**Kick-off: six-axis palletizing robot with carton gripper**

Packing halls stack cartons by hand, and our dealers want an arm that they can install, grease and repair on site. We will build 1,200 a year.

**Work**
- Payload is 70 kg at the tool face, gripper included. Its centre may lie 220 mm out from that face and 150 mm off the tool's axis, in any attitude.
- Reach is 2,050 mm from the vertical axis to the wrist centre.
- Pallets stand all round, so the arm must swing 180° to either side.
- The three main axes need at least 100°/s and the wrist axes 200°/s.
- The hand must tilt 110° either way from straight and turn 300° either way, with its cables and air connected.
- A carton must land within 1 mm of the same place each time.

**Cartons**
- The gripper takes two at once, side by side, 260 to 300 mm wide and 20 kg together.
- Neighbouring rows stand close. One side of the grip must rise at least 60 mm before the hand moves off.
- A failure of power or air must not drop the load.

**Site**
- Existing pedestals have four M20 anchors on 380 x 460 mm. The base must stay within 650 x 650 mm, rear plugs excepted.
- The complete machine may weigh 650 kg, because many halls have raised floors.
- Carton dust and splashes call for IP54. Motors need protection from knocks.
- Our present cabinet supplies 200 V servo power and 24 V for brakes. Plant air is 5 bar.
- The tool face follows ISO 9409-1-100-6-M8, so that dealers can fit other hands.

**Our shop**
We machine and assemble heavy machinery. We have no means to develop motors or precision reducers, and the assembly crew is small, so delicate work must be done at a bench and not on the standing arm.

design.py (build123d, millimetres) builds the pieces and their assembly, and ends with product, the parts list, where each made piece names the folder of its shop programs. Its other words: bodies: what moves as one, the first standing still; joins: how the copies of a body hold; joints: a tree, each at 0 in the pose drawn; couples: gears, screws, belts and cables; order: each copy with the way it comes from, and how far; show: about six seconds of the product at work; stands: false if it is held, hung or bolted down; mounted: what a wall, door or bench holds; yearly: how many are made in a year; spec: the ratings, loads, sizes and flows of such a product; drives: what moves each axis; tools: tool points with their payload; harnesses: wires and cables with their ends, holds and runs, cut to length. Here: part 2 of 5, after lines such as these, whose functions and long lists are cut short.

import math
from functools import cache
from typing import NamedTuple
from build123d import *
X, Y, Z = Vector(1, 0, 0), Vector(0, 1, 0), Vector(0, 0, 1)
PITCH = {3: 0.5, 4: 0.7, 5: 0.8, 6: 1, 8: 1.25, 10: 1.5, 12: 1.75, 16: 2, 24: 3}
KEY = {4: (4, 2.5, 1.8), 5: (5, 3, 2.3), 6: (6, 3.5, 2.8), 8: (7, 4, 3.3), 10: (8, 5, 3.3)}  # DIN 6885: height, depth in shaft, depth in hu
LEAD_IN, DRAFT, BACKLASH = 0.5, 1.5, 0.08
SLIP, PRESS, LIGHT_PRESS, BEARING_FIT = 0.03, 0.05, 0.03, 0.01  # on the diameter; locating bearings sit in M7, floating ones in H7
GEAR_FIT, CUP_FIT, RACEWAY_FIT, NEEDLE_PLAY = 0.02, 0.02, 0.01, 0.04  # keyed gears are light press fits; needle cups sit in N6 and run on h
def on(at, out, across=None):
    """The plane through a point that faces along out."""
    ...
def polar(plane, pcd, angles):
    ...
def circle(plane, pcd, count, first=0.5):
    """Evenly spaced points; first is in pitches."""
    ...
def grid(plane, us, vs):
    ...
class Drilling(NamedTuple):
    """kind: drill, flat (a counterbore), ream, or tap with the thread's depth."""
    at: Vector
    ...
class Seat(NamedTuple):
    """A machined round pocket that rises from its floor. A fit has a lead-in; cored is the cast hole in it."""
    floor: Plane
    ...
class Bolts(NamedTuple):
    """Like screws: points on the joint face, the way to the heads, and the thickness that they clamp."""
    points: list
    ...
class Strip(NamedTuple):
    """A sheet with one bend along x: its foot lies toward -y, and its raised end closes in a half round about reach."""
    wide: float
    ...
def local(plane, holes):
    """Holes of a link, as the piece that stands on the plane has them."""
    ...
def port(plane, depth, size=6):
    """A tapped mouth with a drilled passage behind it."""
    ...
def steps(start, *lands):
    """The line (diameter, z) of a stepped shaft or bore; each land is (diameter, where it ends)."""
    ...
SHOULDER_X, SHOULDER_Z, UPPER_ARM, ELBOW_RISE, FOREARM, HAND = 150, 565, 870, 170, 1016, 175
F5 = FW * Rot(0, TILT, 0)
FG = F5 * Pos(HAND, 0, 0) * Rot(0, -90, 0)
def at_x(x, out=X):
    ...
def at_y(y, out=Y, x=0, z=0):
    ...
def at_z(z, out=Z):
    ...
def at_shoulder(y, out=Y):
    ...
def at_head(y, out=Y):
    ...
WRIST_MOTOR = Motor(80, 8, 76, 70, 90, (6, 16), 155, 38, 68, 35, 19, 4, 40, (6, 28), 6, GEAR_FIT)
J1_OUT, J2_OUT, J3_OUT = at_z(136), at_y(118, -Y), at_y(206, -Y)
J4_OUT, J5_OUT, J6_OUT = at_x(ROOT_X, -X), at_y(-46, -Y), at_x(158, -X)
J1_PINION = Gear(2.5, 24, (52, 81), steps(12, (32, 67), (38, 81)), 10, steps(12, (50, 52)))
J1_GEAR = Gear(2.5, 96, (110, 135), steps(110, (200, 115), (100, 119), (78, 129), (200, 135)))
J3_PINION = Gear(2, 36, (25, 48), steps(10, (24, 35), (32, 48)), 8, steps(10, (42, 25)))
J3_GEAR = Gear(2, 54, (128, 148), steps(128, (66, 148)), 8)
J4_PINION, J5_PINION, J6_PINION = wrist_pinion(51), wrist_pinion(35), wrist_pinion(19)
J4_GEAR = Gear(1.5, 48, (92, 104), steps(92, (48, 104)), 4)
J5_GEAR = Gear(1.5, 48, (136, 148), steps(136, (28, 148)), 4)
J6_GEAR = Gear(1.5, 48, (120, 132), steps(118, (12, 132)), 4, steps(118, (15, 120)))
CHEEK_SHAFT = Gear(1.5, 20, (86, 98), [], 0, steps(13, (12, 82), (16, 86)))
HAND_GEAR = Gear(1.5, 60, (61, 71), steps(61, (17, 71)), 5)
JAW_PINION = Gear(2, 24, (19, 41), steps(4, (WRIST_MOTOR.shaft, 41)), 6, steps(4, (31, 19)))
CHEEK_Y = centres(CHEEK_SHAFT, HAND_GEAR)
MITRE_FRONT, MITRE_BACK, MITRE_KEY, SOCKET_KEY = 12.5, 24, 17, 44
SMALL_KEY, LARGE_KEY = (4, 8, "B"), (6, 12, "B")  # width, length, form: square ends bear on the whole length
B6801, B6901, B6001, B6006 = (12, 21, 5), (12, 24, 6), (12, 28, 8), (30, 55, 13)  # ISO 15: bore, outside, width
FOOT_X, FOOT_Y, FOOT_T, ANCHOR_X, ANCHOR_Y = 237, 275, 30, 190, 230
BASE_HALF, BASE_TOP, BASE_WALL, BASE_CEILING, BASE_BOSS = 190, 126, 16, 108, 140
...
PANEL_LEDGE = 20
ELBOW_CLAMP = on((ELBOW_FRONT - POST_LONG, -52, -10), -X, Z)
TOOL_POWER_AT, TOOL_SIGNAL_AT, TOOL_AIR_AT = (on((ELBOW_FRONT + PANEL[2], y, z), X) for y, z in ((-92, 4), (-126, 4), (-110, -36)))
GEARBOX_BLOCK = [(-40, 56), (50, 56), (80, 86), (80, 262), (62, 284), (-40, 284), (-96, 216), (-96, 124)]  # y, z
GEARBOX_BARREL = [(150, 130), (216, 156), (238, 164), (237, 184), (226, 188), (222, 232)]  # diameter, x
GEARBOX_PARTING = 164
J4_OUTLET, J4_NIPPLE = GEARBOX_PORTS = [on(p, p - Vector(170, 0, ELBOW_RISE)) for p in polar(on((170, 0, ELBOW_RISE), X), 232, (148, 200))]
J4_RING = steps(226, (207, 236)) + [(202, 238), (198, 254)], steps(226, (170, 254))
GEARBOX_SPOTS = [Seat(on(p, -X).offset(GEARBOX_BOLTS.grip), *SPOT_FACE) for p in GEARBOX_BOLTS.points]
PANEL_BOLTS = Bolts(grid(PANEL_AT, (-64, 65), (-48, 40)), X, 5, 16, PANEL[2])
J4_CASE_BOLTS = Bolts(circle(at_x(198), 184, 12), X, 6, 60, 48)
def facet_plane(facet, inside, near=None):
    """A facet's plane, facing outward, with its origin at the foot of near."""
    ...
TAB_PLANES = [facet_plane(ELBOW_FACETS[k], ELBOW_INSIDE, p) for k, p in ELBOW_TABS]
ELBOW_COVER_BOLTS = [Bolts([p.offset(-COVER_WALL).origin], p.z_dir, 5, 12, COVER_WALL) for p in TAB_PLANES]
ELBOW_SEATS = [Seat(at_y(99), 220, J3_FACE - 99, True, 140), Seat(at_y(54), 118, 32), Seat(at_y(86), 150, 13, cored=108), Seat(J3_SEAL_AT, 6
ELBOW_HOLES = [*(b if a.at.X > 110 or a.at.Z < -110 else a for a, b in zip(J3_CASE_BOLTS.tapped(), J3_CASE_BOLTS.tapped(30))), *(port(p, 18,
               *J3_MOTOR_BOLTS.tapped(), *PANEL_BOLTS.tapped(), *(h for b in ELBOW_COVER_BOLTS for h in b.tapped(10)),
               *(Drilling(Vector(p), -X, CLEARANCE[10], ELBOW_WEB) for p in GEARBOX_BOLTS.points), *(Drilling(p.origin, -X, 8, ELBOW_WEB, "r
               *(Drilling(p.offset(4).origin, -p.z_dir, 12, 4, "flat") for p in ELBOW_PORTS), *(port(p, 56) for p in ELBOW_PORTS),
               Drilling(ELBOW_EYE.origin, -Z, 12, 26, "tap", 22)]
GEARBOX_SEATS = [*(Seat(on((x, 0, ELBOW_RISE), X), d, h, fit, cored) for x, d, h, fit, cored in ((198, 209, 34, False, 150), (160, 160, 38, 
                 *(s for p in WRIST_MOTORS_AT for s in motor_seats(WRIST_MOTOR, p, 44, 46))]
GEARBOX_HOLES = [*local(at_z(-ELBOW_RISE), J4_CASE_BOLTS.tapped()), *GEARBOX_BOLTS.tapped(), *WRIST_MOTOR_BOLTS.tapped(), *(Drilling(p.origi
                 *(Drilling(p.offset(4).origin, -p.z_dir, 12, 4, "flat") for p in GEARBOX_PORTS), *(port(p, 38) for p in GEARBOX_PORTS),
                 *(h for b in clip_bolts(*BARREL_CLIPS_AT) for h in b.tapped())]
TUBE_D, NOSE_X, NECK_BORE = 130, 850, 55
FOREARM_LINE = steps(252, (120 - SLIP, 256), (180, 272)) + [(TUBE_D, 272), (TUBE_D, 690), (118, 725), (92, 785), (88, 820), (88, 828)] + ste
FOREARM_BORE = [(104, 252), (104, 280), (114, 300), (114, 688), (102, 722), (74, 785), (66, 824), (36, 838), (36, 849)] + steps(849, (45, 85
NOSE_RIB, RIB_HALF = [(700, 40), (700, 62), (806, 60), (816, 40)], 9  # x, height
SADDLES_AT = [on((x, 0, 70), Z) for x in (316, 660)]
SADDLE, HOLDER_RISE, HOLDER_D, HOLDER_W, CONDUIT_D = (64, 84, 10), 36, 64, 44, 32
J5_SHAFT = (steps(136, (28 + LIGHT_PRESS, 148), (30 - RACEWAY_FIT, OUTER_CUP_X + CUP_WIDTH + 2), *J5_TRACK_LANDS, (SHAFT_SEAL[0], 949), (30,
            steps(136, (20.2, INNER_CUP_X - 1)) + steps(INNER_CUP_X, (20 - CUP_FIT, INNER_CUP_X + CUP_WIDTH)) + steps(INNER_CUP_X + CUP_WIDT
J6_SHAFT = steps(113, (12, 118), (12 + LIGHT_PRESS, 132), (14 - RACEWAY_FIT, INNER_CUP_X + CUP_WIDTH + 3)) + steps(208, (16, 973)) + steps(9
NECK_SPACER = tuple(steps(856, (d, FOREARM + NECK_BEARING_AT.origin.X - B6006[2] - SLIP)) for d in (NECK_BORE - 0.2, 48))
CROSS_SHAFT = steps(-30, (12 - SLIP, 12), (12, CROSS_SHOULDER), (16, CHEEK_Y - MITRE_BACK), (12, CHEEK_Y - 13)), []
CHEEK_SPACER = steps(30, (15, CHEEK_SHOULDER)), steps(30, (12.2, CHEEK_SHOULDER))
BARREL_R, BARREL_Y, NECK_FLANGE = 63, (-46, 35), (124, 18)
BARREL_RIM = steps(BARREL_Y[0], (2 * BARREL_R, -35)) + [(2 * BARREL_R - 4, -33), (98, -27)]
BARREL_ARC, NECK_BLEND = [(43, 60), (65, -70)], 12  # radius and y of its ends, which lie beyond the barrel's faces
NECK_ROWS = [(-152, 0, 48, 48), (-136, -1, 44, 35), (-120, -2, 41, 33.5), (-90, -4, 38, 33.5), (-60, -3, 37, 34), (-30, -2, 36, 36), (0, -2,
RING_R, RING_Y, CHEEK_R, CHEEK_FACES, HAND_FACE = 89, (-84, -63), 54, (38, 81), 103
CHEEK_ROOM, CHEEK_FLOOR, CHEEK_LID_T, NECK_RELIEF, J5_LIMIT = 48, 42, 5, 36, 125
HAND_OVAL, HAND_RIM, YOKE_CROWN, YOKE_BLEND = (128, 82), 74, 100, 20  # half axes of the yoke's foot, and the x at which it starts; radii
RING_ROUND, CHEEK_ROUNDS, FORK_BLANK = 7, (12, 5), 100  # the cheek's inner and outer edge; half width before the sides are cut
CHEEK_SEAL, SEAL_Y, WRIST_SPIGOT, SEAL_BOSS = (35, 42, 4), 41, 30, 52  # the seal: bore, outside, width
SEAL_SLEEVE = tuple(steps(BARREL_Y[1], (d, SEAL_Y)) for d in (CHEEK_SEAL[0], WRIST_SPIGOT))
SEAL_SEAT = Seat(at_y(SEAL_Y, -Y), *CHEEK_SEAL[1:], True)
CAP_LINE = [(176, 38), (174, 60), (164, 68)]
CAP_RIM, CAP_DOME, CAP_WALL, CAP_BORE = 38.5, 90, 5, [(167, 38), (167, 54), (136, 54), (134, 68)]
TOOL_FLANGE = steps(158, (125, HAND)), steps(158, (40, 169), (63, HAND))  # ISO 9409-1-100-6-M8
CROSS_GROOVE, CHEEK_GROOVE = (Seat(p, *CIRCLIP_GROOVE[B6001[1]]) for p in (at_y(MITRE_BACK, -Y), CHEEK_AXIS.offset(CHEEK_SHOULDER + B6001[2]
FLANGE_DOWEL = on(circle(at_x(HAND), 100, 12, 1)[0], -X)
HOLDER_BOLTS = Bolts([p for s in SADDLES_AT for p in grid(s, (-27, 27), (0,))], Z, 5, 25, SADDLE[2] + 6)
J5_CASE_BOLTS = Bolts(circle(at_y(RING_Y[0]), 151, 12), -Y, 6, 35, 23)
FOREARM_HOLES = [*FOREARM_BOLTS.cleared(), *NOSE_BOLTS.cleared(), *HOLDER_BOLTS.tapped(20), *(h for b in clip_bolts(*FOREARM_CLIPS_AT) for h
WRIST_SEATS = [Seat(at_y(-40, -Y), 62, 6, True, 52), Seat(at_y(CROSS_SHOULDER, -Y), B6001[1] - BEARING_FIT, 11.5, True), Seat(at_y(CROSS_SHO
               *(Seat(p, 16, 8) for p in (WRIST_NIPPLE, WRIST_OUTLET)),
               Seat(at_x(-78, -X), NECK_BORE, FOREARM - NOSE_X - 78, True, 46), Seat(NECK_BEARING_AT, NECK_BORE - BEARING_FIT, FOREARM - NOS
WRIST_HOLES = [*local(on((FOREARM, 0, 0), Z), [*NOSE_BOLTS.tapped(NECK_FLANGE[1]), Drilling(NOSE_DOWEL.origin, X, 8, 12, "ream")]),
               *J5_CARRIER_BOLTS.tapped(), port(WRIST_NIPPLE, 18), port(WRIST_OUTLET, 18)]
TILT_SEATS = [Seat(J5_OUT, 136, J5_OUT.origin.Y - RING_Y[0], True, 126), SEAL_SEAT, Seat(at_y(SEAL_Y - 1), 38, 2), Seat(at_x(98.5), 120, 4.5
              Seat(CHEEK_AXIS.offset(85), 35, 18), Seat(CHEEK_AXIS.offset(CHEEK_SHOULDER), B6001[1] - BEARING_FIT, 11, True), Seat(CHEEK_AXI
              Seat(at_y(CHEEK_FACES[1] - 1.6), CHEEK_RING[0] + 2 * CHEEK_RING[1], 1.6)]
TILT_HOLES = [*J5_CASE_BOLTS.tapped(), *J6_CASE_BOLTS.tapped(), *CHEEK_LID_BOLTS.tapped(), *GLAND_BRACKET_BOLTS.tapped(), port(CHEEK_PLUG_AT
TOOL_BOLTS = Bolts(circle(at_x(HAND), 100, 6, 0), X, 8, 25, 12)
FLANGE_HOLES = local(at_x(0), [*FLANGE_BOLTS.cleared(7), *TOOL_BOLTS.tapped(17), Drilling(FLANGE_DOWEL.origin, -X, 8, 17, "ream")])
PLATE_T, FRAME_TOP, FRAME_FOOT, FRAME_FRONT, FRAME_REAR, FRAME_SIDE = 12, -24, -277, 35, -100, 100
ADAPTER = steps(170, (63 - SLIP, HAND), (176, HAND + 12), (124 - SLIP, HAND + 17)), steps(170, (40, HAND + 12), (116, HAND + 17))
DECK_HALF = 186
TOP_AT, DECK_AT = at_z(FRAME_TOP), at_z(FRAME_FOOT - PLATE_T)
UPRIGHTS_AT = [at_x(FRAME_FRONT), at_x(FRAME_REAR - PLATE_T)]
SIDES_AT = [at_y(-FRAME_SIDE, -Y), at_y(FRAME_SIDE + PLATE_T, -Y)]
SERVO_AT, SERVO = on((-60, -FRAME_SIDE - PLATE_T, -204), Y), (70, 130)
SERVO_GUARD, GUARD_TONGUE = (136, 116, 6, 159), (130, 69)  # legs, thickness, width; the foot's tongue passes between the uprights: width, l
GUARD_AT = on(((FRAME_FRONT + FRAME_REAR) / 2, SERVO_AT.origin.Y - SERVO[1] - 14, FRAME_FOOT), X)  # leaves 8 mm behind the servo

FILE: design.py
BOX_AT, VALVE_BOX = on((-72, -FRAME_SIDE - PLATE_T, -80), -Y), (48, 108, 94)
# The servo turns the pinion through a coupling and a shaft across the frame; lengths count from the servo's face
COUPLING, PINION_START = (55, 14, 92), 163  # diameter, start, end
JAW_SHAFT = steps(62, (WRIST_MOTOR.shaft, 96), (22, PINION_START + JAW_PINION.hub[0][1]), (WRIST_MOTOR.shaft + GEAR_FIT, PINION_START + JAW_PINION.face[1]), (16, 2 * FRAME_SIDE + PLATE_T), (B6001[0], 2 * FRAME_SIDE + PLATE_T + B6001[2])), []
JAW_BEARING_AT = SERVO_AT.offset(2 * FRAME_SIDE + PLATE_T)
LOCK_VALVE_AT, LOCK_VALVE = on((FRAME_REAR, -10, -142), X), (76, 48, 28)
RAIL, RAIL_PITCH, BLOCK_HEIGHT, JAW_RAIL, LIFT_RAIL = (15, 12.5), 60, 24, 180, 200  # size 15 profile rails
RAILS_AT, BLOCKS_AT = ([on(p, Z) for p in grid(at_z(FRAME_FOOT), xs, (-42, 42))] for xs in ((-25,), (-46, 12)))  # two blocks a rail take the clamp's moment as a couple
LIFT_RAILS_AT, LIFT_BLOCKS_AT = ([on(p, X, Z) for p in grid(at_x(FRAME_FRONT + PLATE_T), (-18, 18), zs)] for zs in ((-126,), (-57, -121)))
SLIDER_AT, SLIDER = on((FRAME_FRONT + PLATE_T + BLOCK_HEIGHT, 0, -146), X), (75, 222, 15)  # it leads the clamp force past the cylinder into the frame
CARRIAGE, CARRIAGE_Z, JAW_X, JAW_TRAVEL, LIFT_STROKE = (180, 182), FRAME_FOOT + BLOCK_HEIGHT, -150, (-38, 22), 75
JAW_STOP_AT, JAW_STOP, JAW_BUFFER = on((-70, 0, FRAME_FOOT), Z), (20, 30, 38), (15, 8, 4)  # stands in the carriage's window
JAW_BUFFERS_AT = [on((JAW_STOP_AT.origin.X + side * JAW_STOP[0] / 2, 0, CARRIAGE_Z + PLATE_T / 2), X * side) for side in (1, -1)]
RACK, RACK_GAPS, RACK_AT = (130, 20, 15), 15, on((SERVO_AT.origin.X + math.pi * JAW_PINION.module, 81, CARRIAGE_Z + PLATE_T), Z)
# The jaw beam is an extruded angle; its tongue laps the carriage, so that the clamp's moment pulls on its screws with a long arm
BEAM_AT, BEAM, BEAM_FILLET = on((JAW_X - PLATE_T, 0, CARRIAGE_Z + 2 * PLATE_T), Y), (50, 80, 280), 4  # legs and length
BEAM_TONGUE = (28, 136)  # it passes between rack and upright: length, width
BLADES_AT, BLADE, BLADE_TONGUE = [on((JAW_X, y, -350), X) for y in (-82, 82)], (116, 150, 6), (38, 32, 26)  # half width at root and end, length
GUIDE_AT = on((25, DECK_HALF + BLADE[2], FRAME_FOOT - PLATE_T / 2 - 63), -Y)
TIP, TIP_FLARE, SENSOR = (116, 73, 3), (15, 3, 21), (20, 34, 11)  # flare: angle, inner radius, length
BLADE_FACING, PAD_FACING, FACING_ROUND = (BLADE[0], 80, TIP[2]), (134, 68, 10), 4  # rubber flush with the tips; the foam evens out two cartons of unlike width
TIPS_AT = [on(p.offset(BLADE[2] + TIP[2]).origin - Z * BLADE[1] / 2, -p.z_dir) for p in (*BLADES_AT, GUIDE_AT)]
SENSOR_X, SENSOR_Y, SENSOR_WINDOW, LENS = 48, 48, 12, (9, 1)  # each sensor looks at the carton through a window in its tip
SENSORS_AT = [p.offset(TIP[2]).shift_origin(p.from_local_coords((x, SENSOR_Y, TIP[2]))) for p, x in zip(TIPS_AT, (-SENSOR_X, -SENSOR_X, SENSOR_X))]
RISERS_AT, RISER = [on((FRAME_FRONT + PLATE_T, y, -118), X) for y in (-46.5, 46.5)], (15, 150, 40)
CYLINDER_AT, CYLINDER = on((FRAME_FRONT + PLATE_T + RISER[2], 0, RISERS_AT[0].origin.Z), X), (120, 156, 54)
PISTON_AT, FOOT_BLOCK = on((CYLINDER_AT.origin.X + CYLINDER[2] / 2, 0, -208), -Z), (75, 100, 50)
FOOT_AT = on((SLIDER_AT.origin.X + SLIDER[2] + FOOT_BLOCK[0] / 2, 0, PISTON_AT.origin.Z), -Z)
BAR_AT, CROSS_BAR = PISTON_AT.offset(FOOT_BLOCK[2]), (60, 290, 20)
PADS_AT, PAD = [on((144, y, -303), X) for y in (-78, 78)], (134, 90, 10)
CONDUIT_ARM_AT, CONDUIT_ARM, ARM_FOOT = on((0, 90, 0), Z), Strip(40, 5, 15, 40), 26
WEAR_RINGS_AT, WEAR_RING = [on((111, 126, 434), (7, 7, -3)), on((144, 230, 273), (-1, 0, -2))], (52, 26, 8)  # they ride on the conduit's bow; diameter, width, round
ARM_CLIP_AT = Plane(CONDUIT_ARM.end_at(CONDUIT_ARM_AT).location * Rot(0, 0, -107))


def rail_bolts(length, *planes):
    count = (length - 20) // RAIL_PITCH + 1
    return Bolts([p for s in planes for p in grid(s, [RAIL_PITCH * (k - (count - 1) / 2) for k in range(count)], (0,))], planes[0].z_dir, 4, 16, 7)


def block_bolts(grip, *planes):
    return Bolts([p for s in planes for p in grid(s.offset(BLOCK_HEIGHT), (-13, 13), (-13, 13))], planes[0].z_dir, 4, 16, grip)


ADAPTER_BOLTS = Bolts(polar(TOP_AT.offset(PLATE_T), 156, (45, 90, 135, -135, -90, -45)), -Z, 8, 22, PLATE_T)
CONDUIT_ARM_BOLTS = Bolts(grid(CONDUIT_ARM_AT, (-12, 12), (-16,)), Z, 6, 16, CONDUIT_ARM.t)
ADAPTER_DOWEL = on(polar(TOP_AT, 156, (180,))[0], Z)
UPRIGHT_X = [p.origin.X + PLATE_T / 2 for p in UPRIGHTS_AT]
TOP_BOLTS = Bolts(grid(TOP_AT, UPRIGHT_X, (-120, 120)), Z, 6, 20, 6)
FRAME_DOWELS = [on(p, Z) for p in grid(TOP_AT, UPRIGHT_X, (90,))]
DECK_BOLTS = Bolts(grid(at_z(FRAME_FOOT), UPRIGHT_X, (-170, -144, 144, 170)), -Z, 6, 20, 6)
SIDE_BOLTS = [Bolts(grid(at_x(x), (-106, 106), (-37, -206)), out, 6, 22, PLATE_T) for x, out in ((FRAME_FRONT, X), (FRAME_REAR, -X))]
SERVO_BOLTS = Bolts(circle(SERVO_AT, 70, 4), Y, 5, 20, PLATE_T)
GUARD_BOLTS = Bolts(grid(at_z(FRAME_FOOT), (-78, 13), (-172, -134)), -Z, 6, 12, 6)
BOX_BOLTS = Bolts(grid(BOX_AT, (0,), (-46, 46)), Y, 5, 20, PLATE_T)
LOCK_VALVE_BOLTS = Bolts(grid(LOCK_VALVE_AT, (-32, 10), (0,)), X, 4, 35, LOCK_VALVE[2])
RAIL_BOLTS, LIFT_RAIL_BOLTS = rail_bolts(JAW_RAIL, *RAILS_AT), rail_bolts(LIFT_RAIL, *LIFT_RAILS_AT)
BLOCK_BOLTS, SLIDER_BOLTS = block_bolts(PLATE_T, *BLOCKS_AT), block_bolts(SLIDER[2] - 4, *LIFT_BLOCKS_AT)
JAW_STOP_BOLTS = Bolts(grid(JAW_STOP_AT, (0,), (-8, 8)), -Z, 6, 20, 6)
RACK_BOLTS = Bolts(grid(RACK_AT, (-57, 57), (0,)), Z, 5, 20, 9)
BEAM_BOLTS = Bolts(grid(at_z(CARRIAGE_Z + PLATE_T), (JAW_X + 12, JAW_X + 30), (-54, -18, 18, 54)), Z, 6, 16, 6)
BLADE_BOLTS = Bolts([p for s in BLADES_AT for p in grid(s, (-30, 30), (52,))], X, 6, 16, BLADE[2])
GUIDE_BOLTS = Bolts(grid(GUIDE_AT.offset(BLADE[2]), (0, -40), (63,)), Y, 6, 16, BLADE[2])
TIP_BOLTS = [Bolts(grid(p.offset(TIP[2]), (-22, 22), (14,)), p.z_dir, 4, 6, 3) for p in TIPS_AT]
SENSOR_BOLTS = [Bolts(grid(p, (0,), (-12.7, 12.7)), p.z_dir, 3, 14, SENSOR[2]) for p in SENSORS_AT]
CYLINDER_BOLTS = Bolts([p for s in RISERS_AT for p in grid(s.offset(RISER[2]), (0,), (-55, 55))], -X, 6, 60, RISER[2] + PLATE_T)
FOOT_BOLTS = Bolts(grid(PISTON_AT, (-14, 14), (-36, 36)), -Z, 8, 70, FOOT_BLOCK[2] + PLATE_T)  # tightened last, so that rods and rails don't fight
FRONT_BOLTS = Bolts(grid(on((SLIDER_AT.origin.X + SLIDER[2], 0, FOOT_AT.origin.Z - FOOT_BLOCK[2] / 2), X), (-20, 20), (-14, 14)), X, 8, 70, FOOT_BLOCK[0] - 18)
PAD_BOLTS = Bolts([p for s in PADS_AT for p in grid(s, (-56, 0, 56), (34,))], X, 6, 20, 4)


# ================================================================ Features
def chamfered(outer, bore=()):
    """The outer line and the bore line with a lead-in on each square outside corner."""
    ends = list(bore) or [(0, outer[0][1]), (0, outer[-1][1])]
    loop = [Vector(d / 2, z) for d, z in [*outer, *ends[::-1]]]
    lines = [], []
    for k, p in enumerate(loop):
        a, b = p - loop[k - 1], loop[(k + 1) % len(loop)] - p
        size = min(LEAD_IN, a.length / 2.5, b.length / 2.5)
        square = p.X > 0 and size > 0.15 and a.normalized().cross(b.normalized()).Z > 0.99
        lines[k >= len(outer)].extend((2 * q.X, q.Y) for q in ([p - a.normalized() * size, p + b.normalized() * size] if square else [p]))
    return lines[0], lines[1][::-1]


def turned(outer, bore=(), at=Plane.XY, sharp=False):
    """A body of revolution about the plane's z, from lines of (diameter, z)."""
    outer, bore = (outer, bore or [(0, outer[0][1]), (0, outer[-1][1])]) if sharp else chamfered(outer, bore)
    section = Wire.make_polygon([at.from_local_coords((d / 2, 0, z)) for d, z in dict.fromkeys([*outer, *bore[::-1]])])
    return Solid.revolve(Face(section), 360, Axis(at.origin, at.z_dir))


def rod(plane, d, length):
    return Solid.make_cylinder(d / 2, length, plane)


def outline(points, radius=0):
    """A polygon with rounded corners."""
    turning = sum(a[0] * b[1] - a[1] * b[0] for a, b in zip(points, [*points[1:], points[0]]))
    with BuildSketch() as sketch:
        Polygon(*(points if turning > 0 else points[::-1]), align=None)
        if radius:
            fillet(sketch.vertices(), radius)
    return sketch.sketch


def oblong(width, height, radius=0, x=0, y=0):
    return outline([(x + u * width / 2, y + v * height / 2) for u, v in ((-1, -1), (1, -1), (1, 1), (-1, 1))], radius)


def mirrored(side):
    """A whole outline from the corners on one side of the x axis."""
    return side + [(x, -y) for x, y in side[::-1]]


def rounded_prism(sketch, height, radius, taper=0):
    """An extrusion whose far edge is rounded."""
    with BuildPart() as prism:
        extrude(sketch, height, taper=taper)
        fillet(prism.edges().group_by(Axis((0, 0, 0), sketch.faces()[0].normal_at()))[-1], radius)
    return prism.part


def octagon(across, diagonal):
    a, b = across / 2, diagonal / math.sqrt(2) - across / 2
    return outline([(a, b), (b, a), (-b, a), (-a, b), (-a, -b), (-b, -a), (b, -a), (a, -b)])


def side_rib(points, parting, right, left, radius=4):
    """An outline (x, z), drawn with draft from the parting to y = right and y = left."""
    for y in (right, left):
        if y != parting:
            extrude(Plane.XZ.offset(-parting) * outline(points, radius), parting - y, taper=DRAFT)


def drill(holes):
    """Cuts holes; threads are plain, at their major diameter."""
    tools = []
    for h in holes:
        core = h.d - PITCH[h.d] if h.kind == "tap" else h.d
        line = steps(0, (h.d, h.thread), (core, h.depth)) if 0 < h.thread < h.depth else steps(0, (h.d, h.depth))
        tools.append(turned(line, at=on(h.at, h.along), sharp=True))
    for flat in (True, False):
        if some := [t for t, h in zip(tools, holes) if (h.kind == "flat") == flat]:
            add(some, mode=Mode.SUBTRACT)


def bore(seats):
    for s in seats:
        mouth = [(s.d, s.height - LEAD_IN), (s.d + 2 * LEAD_IN, s.height)] if s.fit else [(s.d, s.height)]
        add(turned([(s.d, 0), *mouth], at=s.floor, sharp=True), mode=Mode.SUBTRACT)


def key_place(d, z, width):
    """Where a key lies in a shaft along z."""
    return Plane((d / 2 - KEY[width][1], 0, z), x_dir=Z, z_dir=X)


def keyseat(d, z, width, length, form="A"):
    with BuildSketch(key_place(d, z, width)) as slot:
        SlotOverall(length + width * (form == "B"), width)
    extrude(slot.sketch, 2 * width, mode=Mode.SUBTRACT)


def keyway(d, start, end, width):
    reach = d / 2 + KEY[width][2]
    extrude(at_z(start) * oblong(reach, width, x=reach / 2), end - start, mode=Mode.SUBTRACT)


def faceted(facets, inside, inset=0):
    """The convex body within the facets, with rounded edges; inset gives the room inside a wall."""
    radius = max(COVER_ROUND - inset, 4)
    with BuildPart() as body:
        with Locations(inside):
            Box(900, 900, 900)
        for facet in facets:
            split(bisect_by=facet_plane(facet, inside).offset(-inset - radius), keep=Keep.BOTTOM)
        offset(amount=radius, kind=Kind.ARC)
    return body.part


def beyond(body, plane):
    return body.split(plane, Keep.TOP)


def behind(body, plane):
    return body.split(plane, Keep.BOTTOM)


def vent_slots(facets, inside, vent, rim):
    """A row of slots, drawn along the rim's x."""
    facet, centre, count, pitch, size = vent
    wall = facet_plane(facets[facet], inside, centre)
    with BuildPart() as slots:
        for p in grid(wall, [pitch * (k - (count - 1) / 2) for k in range(count)], (0,)):
            extrude(on(p, rim.x_dir, Z.cross(rim.x_dir)).offset(6) * oblong(*size, 2), -COVER_WALL - 12, taper=2)
    return slots.part


def flank(module, teeth):
    """Points (radius, half angle of the tooth) up a 20 degree involute."""
    pitch, pressure = module * teeth / 2, math.radians(20)
    base, root, tip = pitch * math.cos(pressure), pitch - 1.25 * module, pitch + module
    involute = lambda r: math.tan(a := math.acos(min(base / r, 1))) - a
    half = (math.pi - 2 * BACKLASH) / (2 * teeth) + involute(pitch)
    low = max(base, root)
    return [(r, half - involute(r)) for r in (root, (low + pitch) / 2, pitch + 0.2 * module, tip)]


def toothed(module, teeth):
    """A spur gear's outline, with a tooth on +x."""
    side = lambda k, s: [(X * r).rotate(Axis.Z, 360 * k / teeth + s * math.degrees(a)) for r, a in flank(module, teeth)]
    edges = []
    for k in range(teeth):
        rising, falling = side(k, -1), side(k, 1)
        edges += [Edge.make_spline(rising), Edge.make_line(rising[-1], falling[-1]), Edge.make_spline(falling[::-1]), Edge.make_line(falling[0], side(k + 1, -1)[0])]
    return Face(Wire(edges))


def narrowest(line):
    """Diameter, start and end of a bore's narrowest land."""
    d = min(d for d, _ in line)
    return d, *(z for e, z in line if e == d)


def spur_gear(gear, holes=()):
    with BuildPart() as part:
        extrude(at_z(gear.face[0]) * toothed(gear.module, gear.teeth), gear.face[1] - gear.face[0], dir=Z)
        if gear.hub:
            add(turned(chamfered(gear.line)[0][:-4 - 3 * bool(gear.nose)], sharp=True))
        if gear.nose:
            add(turned(chamfered(gear.line)[0][-3:], sharp=True))
        if gear.bore:
            add(turned(chamfered(gear.line, gear.bore)[1], sharp=True), mode=Mode.SUBTRACT)
        if gear.key:
            keyway(*narrowest(gear.bore), gear.key)
        drill(holes)
    return part.part


def round_piece(lines, holes=(), keys=()):
    with BuildPart() as part:
        add(turned(*lines))
        for key in keys:
            keyseat(*key)
        drill(holes)
    return part.part


def flat_piece(sketch, thickness, holes=(), windows=()):
    with BuildPart() as part:
        extrude(sketch, thickness)
        for window in windows:
            extrude(window, thickness, mode=Mode.SUBTRACT)
        drill(holes)
    return part.part


def disc(d, x=0, y=0):
    return Face(Wire.make_circle(d / 2, Plane((x, y, 0))))


def angle_corners(a, b, t):
    return [(0, 0), (a, 0), (a, t), (t, t), (t, b), (0, b)]


def angle_section(a, b, t):
    """A bent sheet's section: legs a along x and b along y from the outer corner, inner radius 1.5 t."""
    with BuildSketch() as sketch:
        Polygon(*angle_corners(a, b, t), align=None)
        for corner, radius in ((t, 1.5 * t), (0, 2.5 * t)):
            fillet(sketch.vertices().sort_by_distance((corner, corner, 0))[0], radius)
    return sketch.sketch


def end_thread(z, way, size, depth):
    return Drilling(Z * z, Z * way, size, depth + 3, "tap", depth)


# ================================================================ Castings
def base_dome(inset=0, drop=0):
    """A round top that falls away in shoulders between the feet."""
    top, skirt = ((r, z - drop) for r, z in BASE_CROWN)
    with BuildPart() as dome:
        with BuildSketch():
            add(outline(mirrored(BASE_PLAN), BASE_CORNER))
            if inset:
                offset(amount=-inset)
        extrude(amount=BASE_BOSS, taper=2)
        with BuildSketch(Plane.XZ):
            with BuildLine():
                TangentArc(top, skirt, tangent=(1, 0))
                Polyline(top, (0, top[1]), (0, 0), (skirt[0], 0), skirt)
            make_face()
        revolve(axis=Axis.Z, mode=Mode.INTERSECT)
        fillet([e for e in dome.edges(Select.NEW) if e.center().Z > FOOT_T], BASE_ROUND)
    return dome.part


def nipple_recess(wall=0):
    wide, deep = NIPPLE_RECESS
    return at_z(BASE_NIPPLE.origin.Z - deep - wall) * oblong(wide + 2 * wall, 120 + 2 * wall, 8, 0, BASE_NIPPLE.origin.Y + 60 + deep * math.tan(math.radians(DRAFT)) - 0.1)


@cache
def base_body():
    ridge, eave = BOX_SHOULDER
    with BuildPart() as box:
        extrude(oblong(2 * (BOX_FRONT - BOX_REAR), 2 * eave[0] + 8, 14, BOX_REAR), BOX_TOP, taper=DRAFT)
        for side in (1, -1):
            split(bisect_by=facet_plane([(x, side * y, z) for x, (y, z) in ((0, ridge), (0, eave), (BOX_REAR, eave))], (0, 0, 0)), keep=Keep.BOTTOM)
        fillet(box.edges().filter_by_position(Axis.Z, eave[1] - 5, BOX_TOP), 5)
    with BuildPart() as gusset:
        extrude(at_x(BOX_REAR) * outline([(-BOX_GUSSET[0], 0), (BOX_GUSSET[0], 0), (eave[0] - 4, eave[1]), (4 - eave[0], eave[1])]), 2 * BOX_GUSSET[1])
        split(bisect_by=at_x(BOX_REAR + BOX_GUSSET[1], -X.rotate(Axis.Y, -DRAFT)))
    with BuildPart() as body:
        add([base_dome(), box.part, gusset.part])
        extrude(outline(mirrored(SOLE), BASE_CORNER), FOOT_T, taper=2)
        add([turned([(56, -12), (38, 0)], at=p, sharp=True) for p in BASE_EYES])
        add(turned([(306, BASE_TOP - 2), (298, BASE_BOSS)], sharp=True))
        extrude(STOP_PAD_AT.offset(-4) * oblong(STOP_PAD[0] + 8, STOP_PAD[1] + 8, 6), 4, taper=20)
        extrude(nipple_recess(), 30, taper=-DRAFT, mode=Mode.SUBTRACT)
        split(bisect_by=at_x(BOX_REAR))
    return body.part


@cache
def base_room():
    """The cored room for cables and board, open below and at the rear"""
    rear, ceiling = BOX_REAR + 18, BASE_CEILING - 3
    with BuildPart() as room:
        add(base_dome(BASE_WALL, BASE_TOP - ceiling))
        add(rounded_prism(oblong(BOX_STEP - rear - 2, 2 * (BOX_SHOULDER[1][0] - BASE_WALL), 20, (BOX_STEP + rear - 2) / 2), BASE_TOP, 12))
        extrude(oblong(-rear - 40, 200, 20, rear / 2), ceiling)
        extrude(face_on(room.part, at_z(0)), 10)
        extrude(PLATE_AT.offset(10) * oblong(*BOX_WINDOW, 10), BOX_REAR - BOX_STEP - 10)
        add([turned([(36, -42), (44, -18)], at=p, sharp=True) for p in BASE_EYES], mode=Mode.SUBTRACT)
        extrude(nipple_recess(12), 30, mode=Mode.SUBTRACT)
        add(rod(at_z(BASE_CEILING - 10), 64, 50))
    return room.part


def casting(body, room, seats, holes):
    with BuildPart() as part:
        add(body)
        add(room, mode=Mode.SUBTRACT)
        bore(seats)
        drill(holes)
    return part.part


def make_base():
    return casting(base_body(), base_room(), BASE_SEATS, BASE_HOLES)


@cache
def tub():
    return behind(behind(faceted(TUB_FACETS, SHOULDER_INSIDE), at_y(0)), SHOULDER_RIM)


def face_on(body, plane):
    return max((f for f in body.faces().filter_by(plane) if abs(plane.to_local_coords(f.center()).Z) < 0.01), key=lambda f: f.area)


@cache
def shoulder_dome(inset=0):
    return beyond(faceted(SHOULDER_FACETS, SHOULDER_INSIDE, inset), SHOULDER_RIM)


def stop_neck():
    pivot, (x, z, d) = SWING_AT.origin.X, RIB_EDGE
    rim, waist, top = [(d / 2, z) for d, z in ((STOP_COLLAR, TURRET_Z + 5), *STOP_NECK)]
    with BuildPart() as neck:
        with BuildSketch(at_x(pivot)):
            with BuildLine():
                ThreePointArc(rim, waist, top)
                Polyline(top, (0, top[1]), (0, TURRET_Z), (rim[0], TURRET_Z), rim)
            make_face()
        revolve(axis=Axis(SWING_AT.origin, Z))
        loft([on((pivot, 0, top[1]), Z, Y) * disc(2 * top[0]), on((x, 0, z), Z, Y) * disc(d)])
        side_rib(STOP_WEB, 0, -STOP_LUG_HALF - 2, STOP_LUG_HALF + 2, 3)
        split(bisect_by=at_z(TURRET_Z))
    return neck.part

@cache
def turret_body():
    with BuildPart() as body:
        add(turned(TURRET_FOOT, sharp=True))
        add(tub())
        add(turned([(2 * DISC_R, 0), (2 * DISC_R - 3, DISC_T - 4), (2 * DISC_R - 11, DISC_T)], at=at_shoulder(0), sharp=True))
        side_rib(PILLAR, 0, 0, DISC_T - 8)
        add(stop_neck())
        side_rib(STOP_LEDGE, 0, -76, 76, 3)
        for block in BUFFER_BLOCKS:
            side_rib(block, 0, 0, 102, 4)
        for pad in RIM_PADS:
            side_rib(pad, 0, -10, 10)
        side_rib(WITNESS_LUG, 0, 0, DISC_T - 6)
        add(turned([(86, TURRET_Z), (92, 240), (92, 310)], at=on((*tuple(J1_MOTOR_AT.origin)[:2], 0), Z), sharp=True))
    return body.part


@cache
def turret_room():
    """The motor tub, the cable arch and both gear rooms"""
    with BuildPart() as room:
        add(faceted(TUB_FACETS, SHOULDER_INSIDE, TUB_WALL))
        for plane in (at_y(-TUB_WALL), SHOULDER_RIM.offset(-18), at_z(DECK_Z, -Z)):
            split(bisect_by=plane, keep=Keep.BOTTOM)
        extrude(face_on(shoulder_dome(COVER_WALL), SHOULDER_RIM), 19, both=True)
        split(bisect_by=at_y(-TUB_WALL), keep=Keep.BOTTOM)
        for seat, size in TURRET_PADS:
            extrude(seat * octagon(*size), 60, mode=Mode.SUBTRACT)
        extrude(J2_MOTOR_AT * octagon(180, 236), -60)
        extrude(Plane.XZ.offset(30) * oblong(*ARCH, 14, 0, DECK_Z + ARCH[1] / 2), -90)
        add(rod(on((0, -8, 415), (0, -2, 9)), 48, 150))
        extrude(PIPE_CLAMP * oblong(76, 38, 6), -10, mode=Mode.SUBTRACT)
        add(rod(at_z(DECK_Z), 88, 60))
        add([rod(on(p, Y), 22, 18) for p in polar(at_shoulder(6), 238, J2_PORT_ANGLES)])
        add(turned(steps(TURRET_Z - 10, (256, 272)) + [(244, 278)] + steps(278, (84, DECK_Z + 1)), sharp=True))
        add(turned([(246, 18), (250, 23), (262, 23), (264, DISC_T + 10)], at=at_shoulder(0), sharp=True))
    return room.part


def stop_lug():
    """It hangs under the swivel flange, and is milled all round."""
    with BuildPart() as lug:
        with BuildSketch(SWING_AT) as plan:
            Circle(STOP_LUG_D / 2)
            Rectangle(STOP_LUG_TAIL, 2 * STOP_LUG_HALF, align=(Align.MAX, Align.CENTER))
            fillet(plan.vertices().group_by(Axis.X)[1], 11)
            fillet(plan.vertices().group_by(Axis.X)[0], 1)
        extrude(amount=SWING_AT.origin.Z - TURRET_Z)
    return lug.part


def make_turret():
    with BuildPart() as part:
        add(casting(turret_body() + stop_lug(), turret_room(), [*TURRET_SEATS, J1_PILOT, J1_PINION_ROOM], TURRET_HOLES))
        extrude(at_z(DECK_Z - 2) * oblong(260, 100, 0, 0, LAND_Y + 50), 20, mode=Mode.SUBTRACT)
    return part.part


def arm_section(z, half, inner, outer):
    lean = math.tan(math.radians(2))
    side = [(half - lean * (ARM_PARTING - inner), inner), (half, ARM_PARTING), (half - lean * (outer - ARM_PARTING), outer)]
    with BuildSketch(Plane.XY.offset(z)) as section:
        Polygon(*side, *[(-x, y) for x, y in side[::-1]], align=None)
        fillet([v for v in section.vertices() if abs(v.Y - ARM_PARTING) > 1], ARM_ROUND)
    return section.sketch


def hub_line(radius, inner, outer):
    d = lambda y: 2 * (radius - math.tan(math.radians(DRAFT)) * abs(y - ARM_PARTING))
    return [(d(inner) - 8, inner), (d(inner + 4), inner + 4), (d(ARM_PARTING), ARM_PARTING), (d(outer - 4), outer - 4), (d(outer) - 8, outer)]


@cache
def upper_arm_body():
    with BuildPart() as body:
        loft([arm_section(*row) for row in ARM_ROWS], ruled=True)
        add(turned(hub_line(HUB_R, *HUB_Y), at=at_y(0), sharp=True))
        add(turned(hub_line(HEAD_R, *HEAD_Y), at=at_head(0), sharp=True))
        side_rib(ARM_LUG, ARM_PARTING, 58, ARM_PARTING + 16, 6)
        side_rib(ARM_MARK, ARM_PARTING, 94, ARM_PARTING, 6)
        side_rib(ARM_TAB, ARM_PARTING, 166, ARM_PARTING + 8, 6)
        for lug in HUB_LUGS:
            side_rib(lug, ARM_PARTING, ARM_PARTING, HUB_Y[1] - 2)
        for root, y in ((HEAD_LUG_R[0], 131), (HEAD_R - 12, HEAD_Y[0] + 2)):
            side_rib([(r, UPPER_ARM + side * HEAD_LUG_HALF) for r, side in ((root, -1), (HEAD_LUG_R[1], -1), (HEAD_LUG_R[1], 1), (root, 1))], ARM_PARTING, y, ARM_PARTING + 34)
        extrude(HATCH_AT.offset(-12) * oblong(HATCH[0] + 6, HATCH[1] + 6, 14), 12, taper=5)
    return body.part


@cache
def upper_arm_room():
    """The cable way from hub to head"""
    with BuildPart() as room:
        loft([at_z(z) * oblong(2 * half, outer - inner, 10, 0, (inner + outer) / 2) for z, half, inner, outer in ARM_ROOM], ruled=True)
        add(turned([(140, HUB_WEB - 4), (156, HUB_WEB + 2), (HUB_ROOM - 16, HUB_WEB + 2), (HUB_ROOM, HUB_WEB + 12), (HUB_ROOM, HUB_Y[1] + 12)], at=at_y(0), sharp=True))
        add(turned([(80, HEAD_Y[0] - 12), (80, HEAD_WEB - 6), (96, HEAD_WEB + 2), (HEAD_ROOM - 12, HEAD_WEB + 2), (HEAD_ROOM, HEAD_WEB + 10), (HEAD_ROOM, HEAD_Y[1] + 12)], at=at_head(0), sharp=True))
        extrude(HATCH_AT.offset(10) * oblong(*HATCH_WINDOW, 14), -40)
    return room.part


def make_upper_arm():
    return casting(upper_arm_body(), upper_arm_room(), ARM_SEATS, ARM_HOLES)


@cache
def elbow_pod(inset=0):
    return faceted(ELBOW_FACETS, ELBOW_INSIDE, inset)


def step_section(rear, front, y, drop):
    """A crest whose flanks sweep out into the housing's top."""
    inset = abs(y - ELBOW_PARTING) * math.tan(math.radians(DRAFT))
    flank = lambda x, z, out: [(x + out * (reach - inset), level - inset - drop) for reach, level in ((0, z), (STEP_FLANK, TOP_LEVEL + 2), (3 * STEP_FLANK, TOP_LEVEL - 2), (4 * STEP_FLANK, TOP_LEVEL - 14))]
    with BuildSketch(Plane.XZ.offset(-y)) as section:
        add(outline(flank(*rear, -1) + flank(*front, 1)[::-1]))
        for corners, radius in (((2, -3), STEP_BLEND), ((4, -5), 5)):
            fillet([section.vertices().sort_by(Axis.X)[k] for k in corners], radius)
    return section.sketch


def top_step(rear, front, start):
    with BuildPart() as step:
        loft([step_section(rear, front, y, 0) for y in (ELBOW_LEFT - 1, ELBOW_PARTING, start)], ruled=True)
        loft([step_section(rear, front, start - along, drop) for along, drop in STEP_FADE])
        for side in (1, -1):
            split(bisect_by=on((ELBOW_FRONT - 0.5, ELBOW_PARTING, 0), -X.rotate(Axis.Z, side * DRAFT)))
    return step.part


@cache
def elbow_body():
    with BuildPart() as body:
        add(elbow_pod())
        add([top_step(*step) for step in TOP_STEPS])
        split(bisect_by=ELBOW_RIM, keep=Keep.BOTTOM)
        for block in J3_BLOCKS:
            side_rib(block, ELBOW_PARTING, ELBOW_PARTING, 157, 5)
        side_rib(FRONT_RIB, FRONT_RIB_Y[1], *FRONT_RIB_Y, 3)
        add(turned([(J3_BOSS - 6, ELBOW_PARTING - 3), (J3_BOSS, ELBOW_PARTING), (J3_BOSS - 2, J3_FACE)], at=at_y(0), sharp=True))
    return body.part


@cache
def elbow_shell():
    """The hollow housing with its gear case, motor pad, windows and cover tabs"""
    with BuildPart() as shell:
        add(elbow_body())
        add(behind(behind(elbow_pod(ELBOW_WALL), at_x(ELBOW_FRONT - ELBOW_WEB)), at_y(ELBOW_LEFT - ELBOW_WEB)), mode=Mode.SUBTRACT)
        extrude(at_z(GUSSET_Z[0]) * outline(ELBOW_GUSSET, 4), GUSSET_Z[1] - GUSSET_Z[0])
        add(rod(at_y(44), 136, 40))
        extrude(J3_MOTOR_AT * octagon(*J3_PAD), 52)
        for seat in WRIST_MOTORS_AT:
            extrude(seat * oblong(WRIST_MOTOR.flange + 4, WRIST_MOTOR.flange + 4, 8), -ELBOW_WEB - 1, mode=Mode.SUBTRACT)
        extrude(on((ELBOW_FRONT, 20, ELBOW_RISE), X) * oblong(80, 40), -ELBOW_WEB - 1, mode=Mode.SUBTRACT)
        extrude(PANEL_AT * oblong(*PANEL_WINDOW, 8), -ELBOW_WEB - 1, mode=Mode.SUBTRACT)
        for tab in TAB_PLANES:
            extrude(on(tab.origin, tab.z_dir, ELBOW_RIM.z_dir).offset(-COVER_WALL) * oblong(48, 16, 5, -16), -10)
    return shell.part


def make_elbow_housing():
    with BuildPart() as part:
        add(elbow_shell())
        bore([*ELBOW_SEATS, *GEARBOX_SPOTS])
        drill(ELBOW_HOLES)
    return part.part


@cache
def gearbox_body():
    with BuildPart() as body:
        extrude(at_x(GEARBOX_PARTING) * outline(GEARBOX_BLOCK, 10), ELBOW_FRONT - GEARBOX_PARTING, taper=DRAFT)
        add(turned(GEARBOX_BARREL, at=on((0, 0, ELBOW_RISE), X), sharp=True))
        for way in (*(p.z_dir for p in GEARBOX_PORTS), Z):
            extrude(on((GEARBOX_BARREL[3][1] - 2, 0, ELBOW_RISE), X, way) * oblong(14, 24, 4, 110.5), 32, taper=DRAFT)
    return body.part


def gearbox_room():
    return turned([(132, 121), (140, 125), (140, 131), (146, 141), (172, 152), (172, 160), (153, 168), (154, 201), (200, 201), (203, 240)], at=on((0, 0, ELBOW_RISE), X), sharp=True)


def make_wrist_gearbox():
    return casting(gearbox_body(), gearbox_room(), GEARBOX_SEATS, GEARBOX_HOLES)


def forearm_features():
    """Four ribs along the nose, and two pads for the conduit."""
    with BuildPart() as features:
        low, high = NOSE_RIB[0][1], NOSE_RIB[1][1]
        start, end = NOSE_RIB[0][0], NOSE_RIB[-1][0]
        for way in (Z, -Z):
            extrude(on(way * (low - 8), way) * oblong(end - start, 2 * RIB_HALF + 4, 8, (start + end) / 2), high - low + 7, taper=6)
            for side in (1, -1):
                extrude(outline([(x, side * y) for x, y in NOSE_RIB], 3), RIB_HALF * way.Z, taper=8)
        for pad in SADDLES_AT:
            extrude(pad.offset(-12) * oblong(SADDLE[0] + 8, 24, 8), 12, taper=6)
    return features.part


def make_forearm():
    with BuildPart() as part:
        add(turned(chamfered(FOREARM_LINE, FOREARM_BORE)[0], at=at_x(0), sharp=True))
        add(forearm_features())
        add(turned(chamfered(FOREARM_LINE, FOREARM_BORE)[1], at=at_x(0), sharp=True), mode=Mode.SUBTRACT)
        drill(FOREARM_HOLES)
    return part.part


@cache
def wrist_body():
    flange, (right, left), (slim, wide) = NOSE_X - FOREARM, BARREL_Y, BARREL_ARC
    with BuildPart() as body:
        for x, y, *half_axes in NECK_ROWS:
            with BuildSketch(on((x, y, 0), X)):
                Ellipse(*half_axes)
        loft()
        with BuildSketch():
            with BuildLine():
                TangentArc(slim, wide, tangent=(0, -1))
                Polyline(slim, (0, slim[1]), (0, wide[1]), wide)
            make_face()
        revolve(axis=Axis.Y)
        fillet(body.edges(Select.NEW), NECK_BLEND)
        add([rod(face, 2 * (BARREL_R + NECK_BLEND), 30) for face in (at_y(right, -Y), at_y(left))], mode=Mode.SUBTRACT)
        add(turned(BARREL_RIM, at=at_y(0), sharp=True))
        add(turned([*steps(flange, (NECK_FLANGE[0], flange + NECK_FLANGE[1] - 4)), (70, flange + NECK_FLANGE[1] + 4)], at=at_x(0), sharp=True))
    return body.part


@cache
def wrist_room():
    with BuildPart() as room:
        add(turned([(49, -180), (49, -152), (57, -146), (57, -76), (49, -70), (46, -49), (58, -46), (58, -21), (42, -15)], at=at_x(0), sharp=True))
        add(turned([(56, -60), (56, -37), (60, -33), (60, 15), (50, 20.5)], at=at_y(0), sharp=True))
    return room.part


def make_wrist_body():
    spigot = rod(at_y(BARREL_Y[1]), WRIST_SPIGOT + PRESS, SEAL_Y - BARREL_Y[1])
    return casting(wrist_body() + spigot, wrist_room(), [*WRIST_SEATS, CROSS_GROOVE], WRIST_HOLES)


def cheek_outline(radius, length):
    with BuildSketch() as sketch:
        Circle(radius)
        Rectangle(length, 2 * radius, align=(Align.MIN, Align.CENTER))
    return sketch.sketch


@cache
def tilt_body():
    """Ring and cheek grow out of an arched yoke, whose slopes clear the neck at both ends of the tilt."""
    slope, span = math.radians(J5_LIMIT - 90), 1.5 * RING_R
    ridge = NECK_RELIEF / math.cos(slope)
    ring = rounded_prism(at_y(-FORK_BLANK) * disc(2 * RING_R), FORK_BLANK + RING_Y[1], RING_ROUND)
    with BuildPart() as cheek:
        extrude(at_y(CHEEK_FACES[0]) * cheek_outline(CHEEK_R, HAND_FACE + 7), FORK_BLANK - CHEEK_FACES[0])
        fillet(cheek.edges().group_by(Axis.Y)[0].sort_by(Axis.X)[:-1], CHEEK_ROUNDS[0])
    with BuildPart() as body:
        with BuildSketch(at_y(0)) as arch:
            Polygon((ridge, 0), *((ridge + span * math.tan(slope), z) for z in (-span, span)), align=None)
            fillet(arch.vertices().sort_by(Axis.X)[0], YOKE_CROWN)
        extrude(amount=FORK_BLANK, both=True)
        add([ring, cheek.part])
        fillet(body.edges(Select.NEW).filter_by_position(Axis.Y, 1 - FORK_BLANK, FORK_BLANK - 1), YOKE_BLEND)
        for side in (at_y(RING_Y[0]), at_y(CHEEK_FACES[1], -Y)):
            split(bisect_by=side)
        with BuildSketch(at_x(HAND_RIM)):
            Circle(2 * span)
            Ellipse(*HAND_OVAL, mode=Mode.SUBTRACT)
        extrude(amount=span, mode=Mode.SUBTRACT)
        split(bisect_by=at_x(HAND_FACE, -X))
        fillet(body.edges().group_by(Axis.Y)[-1].sort_by(Axis.X)[:-1], CHEEK_ROUNDS[1])
    return body.part


def make_tilt_housing():
    with BuildPart() as part:
        add(tilt_body())
        add(rod(SEAL_SEAT.floor, SEAL_BOSS, SEAL_SEAT.height))
        extrude(at_y(CHEEK_FLOOR) * oblong(CHEEK_ROOM, CHEEK_ROOM, 9), CHEEK_FACES[1] - CHEEK_FLOOR, mode=Mode.SUBTRACT)
        bore([*TILT_SEATS, CHEEK_GROOVE])
        drill(TILT_HOLES)
    return part.part


def domed(line, crown):
    """A body of revolution whose line closes in a shallow dome."""
    r, z = line[-1][0] / 2, line[-1][1]
    with BuildPart() as body:
        with BuildSketch(Plane.XZ):
            with BuildLine():
                Polyline((0, crown), (0, line[0][1]), *[(d / 2, z) for d, z in line])
                TangentArc((0, crown), (r, z), tangent=(1, 0))
            make_face()
        revolve(axis=Axis.Z)
    return body.part


CAP_HOLES = local(J5_OUT, J5_CASE_BOLTS.cleared(14, 16))


def make_wrist_cap():
    with BuildPart() as part:
        add(domed(CAP_LINE, CAP_DOME))
        add(domed(CAP_BORE, CAP_DOME - CAP_WALL), mode=Mode.SUBTRACT)
        split(bisect_by=at_z(CAP_RIM))
        drill(CAP_HOLES)
    return part.part


# ================================================================ Moulded covers
@cache
def shoulder_cover_body():
    with BuildPart() as body:
        add(shoulder_dome())
        extrude(SHOULDER_RIM * outline(SHOULDER_FLANGE, 10), COVER_WALL, taper=3)
    return body.part


def on_rim(rim, *shapes):
    """A cover's outside, room and slots, standing on its rim."""
    return [rim.to_local_coords(s) for s in shapes]


@cache
def shoulder_cover_shapes():
    return on_rim(SHOULDER_RIM, shoulder_cover_body(), shoulder_dome(COVER_WALL), vent_slots(SHOULDER_FACETS, SHOULDER_INSIDE, SHOULDER_VENT, SHOULDER_RIM))


@cache
def elbow_cover_shapes():
    return on_rim(ELBOW_RIM, beyond(elbow_pod(), ELBOW_RIM), beyond(elbow_pod(COVER_WALL), ELBOW_RIM), vent_slots(ELBOW_FACETS, ELBOW_INSIDE, ELBOW_VENT, ELBOW_RIM))


def cover(outside, room, slots, holes):
    with BuildPart() as part:
        add(outside)
        add(room, mode=Mode.SUBTRACT)
        add(slots, mode=Mode.SUBTRACT)
        drill(holes)
    return part.part


SHOULDER_COVER_HOLES = local(SHOULDER_RIM, SHOULDER_COVER_BOLTS.slack())
ELBOW_COVER_HOLES = local(ELBOW_RIM, [h for b in ELBOW_COVER_BOLTS for h in b.slack()])


def make_shoulder_cover():
    return cover(*shoulder_cover_shapes(), SHOULDER_COVER_HOLES)


def make_elbow_cover():
    return cover(*elbow_cover_shapes(), ELBOW_COVER_HOLES)


# ================================================================ Gears, shafts and other turned pieces
J1_GEAR_HOLES = local(J1_OUT, J1_GEAR_BOLTS.cleared())
J5_SHAFT_KEYS = [(28, 142, 4, 10), (30, FOREARM - SOCKET_KEY, *LARGE_KEY)]
J6_SHAFT_KEYS = [(12, 125, 4, 10), (12, FOREARM - MITRE_KEY, *SMALL_KEY)]
CROSS_SHAFT_KEYS = [(12, MITRE_KEY, *SMALL_KEY), (12, CHEEK_Y - MITRE_KEY, *SMALL_KEY)]
J6_SHAFT_HOLES, CROSS_SHAFT_HOLES = ([end_thread(line[-1][1], -1, 4, 11)] for line, _ in (J6_SHAFT, CROSS_SHAFT))
CHEEK_SHAFT_HOLES = [end_thread(CHEEK_SHAFT.hub[0][1], 1, 4, 11)]
ADAPTER_HOLES = local(at_x(0), [*TOOL_BOLTS.cleared(), Drilling(FLANGE_DOWEL.origin + X * 12, -X, 8, 12, "ream"), *local(Plane(FG.inverse() * F5), [*ADAPTER_BOLTS.tapped(12), *CONDUIT_ARM_BOLTS.tapped(12), Drilling(ADAPTER_DOWEL.offset(PLATE_T).origin, Z, 8, 12, "ream")])])


def make_j1_pinion():
    return spur_gear(J1_PINION)


def make_j1_gear():
    return spur_gear(J1_GEAR, J1_GEAR_HOLES)


def make_j3_pinion():
    return spur_gear(J3_PINION)


def make_j3_gear():
    return spur_gear(J3_GEAR)


def make_j4_pinion():
    return spur_gear(J4_PINION)


def make_j4_gear():
    return spur_gear(J4_GEAR)


def make_j5_pinion():
    return spur_gear(J5_PINION)


def make_j5_gear():
    return spur_gear(J5_GEAR)


def make_j6_pinion():
    return spur_gear(J6_PINION)


def make_j6_gear():
    return spur_gear(J6_GEAR)


def make_hand_gear():
    return spur_gear(HAND_GEAR)


def make_jaw_pinion():
    return spur_gear(JAW_PINION)

def make_cheek_shaft():
    with BuildPart() as part:
        add(spur_gear(CHEEK_SHAFT, CHEEK_SHAFT_HOLES))
        keyseat(*CROSS_SHAFT_KEYS[0])
    return part.part


def make_j5_shaft():
    return round_piece(J5_SHAFT, keys=J5_SHAFT_KEYS)


def make_j6_shaft():
    return round_piece(J6_SHAFT, J6_SHAFT_HOLES, J6_SHAFT_KEYS)


def make_cross_shaft():
    return round_piece(CROSS_SHAFT, CROSS_SHAFT_HOLES, CROSS_SHAFT_KEYS)


def make_seal_sleeve():
    return round_piece(SEAL_SLEEVE)


def make_neck_spacer():
    return round_piece(NECK_SPACER)


def make_cheek_spacer():
    return round_piece(CHEEK_SPACER)


def make_j1_pipe():
    return round_piece(J1_PIPE)


def make_j3_pipe():
    return round_piece(J3_PIPE)


def make_swing_bush():
    return round_piece(SWING_BUSH)


# ================================================================ Outer fittings
J4_RING_HOLES = local(at_x(0), J4_CASE_BOLTS.cleared(8, 28))
STOP_PAD_HOLES = local(STOP_PAD_AT, STOP_PAD_BOLTS.cleared(12))
SWING_TOP, SWING_UNDER = at_z(1, -Z), at_z(1 + SWING_T)
SWING_SEAT = Seat(SWING_UNDER.offset(-SWING_T - 1), SWING_BORE, SWING_T + 1, True)


def make_stop_pin():
    return round_piece(STOP_PIN)


def make_stop_pad():
    with BuildPart() as part:
        add(flat_piece(oblong(*STOP_PAD[:2]), STOP_PAD[2], STOP_PAD_HOLES))
        bore([STOP_PIN_SEAT])
    return part.part


def make_j4_ring():
    return round_piece(J4_RING, J4_RING_HOLES)


def make_tool_flange():
    return round_piece(TOOL_FLANGE, FLANGE_HOLES)


def make_adapter():
    return round_piece(ADAPTER, ADAPTER_HOLES)


def ear_foot(side):
    """The plane on the stop's top whose x runs along an ear's milled face; at full swing that face lies flat on the lug."""
    return Plane(SWING_TOP.location * Rot(0, 0, -side * SWING_ANGLE) * Pos(EAR_X, side * STOP_LUG_HALF) * Rot(0, 0, 90 - 90 * side))


def swing_body():
    """The stop pin pushes the finger aside until an ear meets the turret's lug, so the swivel passes 180 degrees each way."""
    long, thick, high = SWING_EAR
    rim, root = SWING_CONE[1]
    with BuildPart() as body:
        with BuildSketch(SWING_UNDER) as plan:
            add(outline(mirrored([corner[:2] for corner in SWING_OUTLINE])))
            for x, y, radius in SWING_OUTLINE:
                fillet([plan.vertices().sort_by_distance((x, side * y, 0))[0] for side in (1, -1)], radius)
        extrude(amount=-2 * SWING_T, taper=DRAFT)
        add(turned([*SWING_CONE, (rim, 2 * SWING_T)], sharp=True), mode=Mode.INTERSECT)
        fillet(body.edges().filter_by_position(Axis.Z, -2, root), SWING_ROUND)
        split(bisect_by=SWING_TOP, keep=Keep.BOTTOM)
        for side in (1, -1):
            add(rounded_prism(ear_foot(side).offset(-root) * oblong(long, thick + 3, 5, 0, thick / 2 - 1.5), root + high, 2, DRAFT))
    return body.part


def make_swing_stop():
    with BuildPart() as part:
        add(swing_body())
        for side in (1, -1):
            extrude(ear_foot(side) * oblong(SWING_EAR[0], 4, 0, 0, -2), SWING_EAR[2], mode=Mode.SUBTRACT)
        bore([SWING_SEAT])
    return part.part


# ================================================================ Sheet and plate
def through(plane, d, depth):
    return Drilling(plane.origin, -plane.z_dir, d, depth)


def spot(sheet, plane):
    return tuple(sheet.to_local_coords(plane.origin))[:2]


PLATE_HOLES = local(PLATE_AT, [*PLATE_BOLTS.cleared(), *HOUSING_BOLTS.tapped(PLATE[2]), *BATTERY_BOLTS.tapped(PLATE[2]), *(port(on(p - X * 10, X), PLATE[2], 3) for p in BOARD_BOLTS.points)])
HUB_LID_HOLES, HEAD_LID_HOLES = local(at_y(HUB_Y[1]), HUB_LID_BOLTS.cleared()[:2]), local(at_head(HEAD_Y[1]), HEAD_LID_BOLTS.cleared())
HATCH_HOLES = local(HATCH_AT, [*HATCH_BOLTS.cleared(), *(port(p, HATCH[2]) for p in post_feet(ARM_CLAMP, POST_SHORT))])
BRACKET_HOLES = local(BRACKET_AT, [*BRACKET_BOLTS.cleared(), *clamp_bolts(BASE_CLAMP).tapped(BRACKET_T)])
TOOL_PANEL_AT = Plane(PANEL_AT.origin + Z * (PANEL[1] / 2 + 10), x_dir=-Z, z_dir=-Y)
PANEL_LEGS = (PANEL[1] + 10, PANEL_LEDGE + 10)
PANEL_HOLES = local(TOOL_PANEL_AT, [*PANEL_BOLTS.cleared(), *(port(p, PANEL[2]) for p in post_feet(ELBOW_CLAMP, POST_LONG)), *(through(p, d, PANEL[2]) for p, d in ((TOOL_POWER_AT, 20), (TOOL_SIGNAL_AT, 16), (TOOL_AIR_AT, 14)))])
SADDLE_HOLES = local(SADDLES_AT[0], HOLDER_BOLTS.cleared(end=SADDLE[2])[:2])
TOP_HOLES = local(TOP_AT, [*ADAPTER_BOLTS.cleared(), *TOP_BOLTS.cleared(6), *(Drilling(p.offset(PLATE_T).origin, -Z, d, PLATE_T, "ream") for p, d in zip((ADAPTER_DOWEL, *FRAME_DOWELS), (8, 6, 6)))])
UPRIGHT_HOLES = local(UPRIGHTS_AT[0], [*TOP_BOLTS.tapped()[:2], *DECK_BOLTS.tapped()[:4], *SIDE_BOLTS[0].cleared(), *CYLINDER_BOLTS.cleared(start=RISER[2]),
                                       *LIFT_RAIL_BOLTS.tapped(PLATE_T), Drilling(FRAME_DOWELS[0].origin, -Z, 6, 10, "ream")]) + local(UPRIGHTS_AT[1], LOCK_VALVE_BOLTS.tapped(PLATE_T))
SIDE_HOLES = local(SIDES_AT[0], [*(h for b in SIDE_BOLTS for h in b.tapped()[:2]), *SERVO_BOLTS.cleared(), *BOX_BOLTS.cleared()])
SIDE_FRAME_HOLES = local(SIDES_AT[1], [h for b in SIDE_BOLTS for h in b.tapped()[2:]])
JAW_BEARING_SEAT = Seat(on((*spot(SIDES_AT[1], SERVO_AT), PLATE_T - B6001[2]), Z), B6001[1], B6001[2], True, 24)
GUARD_HOLES = local(GUARD_AT, GUARD_BOLTS.tapped(SERVO_GUARD[2]))
DECK_HOLES = local(DECK_AT, [*DECK_BOLTS.cleared(6), *GUARD_BOLTS.cleared(6), *JAW_STOP_BOLTS.cleared(6), *RAIL_BOLTS.tapped(PLATE_T), *GUIDE_BOLTS.tapped()])
CARRIAGE_HOLES = local(at_z(CARRIAGE_Z), [*BLOCK_BOLTS.cleared(), *RACK_BOLTS.tapped(PLATE_T), *BEAM_BOLTS.tapped(PLATE_T)])
BEAM_HOLES = local(BEAM_AT, [*BEAM_BOLTS.cleared(6), *BLADE_BOLTS.tapped(PLATE_T)])
BLADE_HOLES = local(BLADES_AT[0], [*BLADE_BOLTS.cleared()[:2], *TIP_BOLTS[0].cleared(3)]) + local(GUIDE_AT, GUIDE_BOLTS.cleared())
TIP_HOLES = local(TIPS_AT[0], [*TIP_BOLTS[0].tapped(TIP[2]), *SENSOR_BOLTS[0].tapped(TIP[2])]) + local(TIPS_AT[2], SENSOR_BOLTS[2].tapped(TIP[2]))
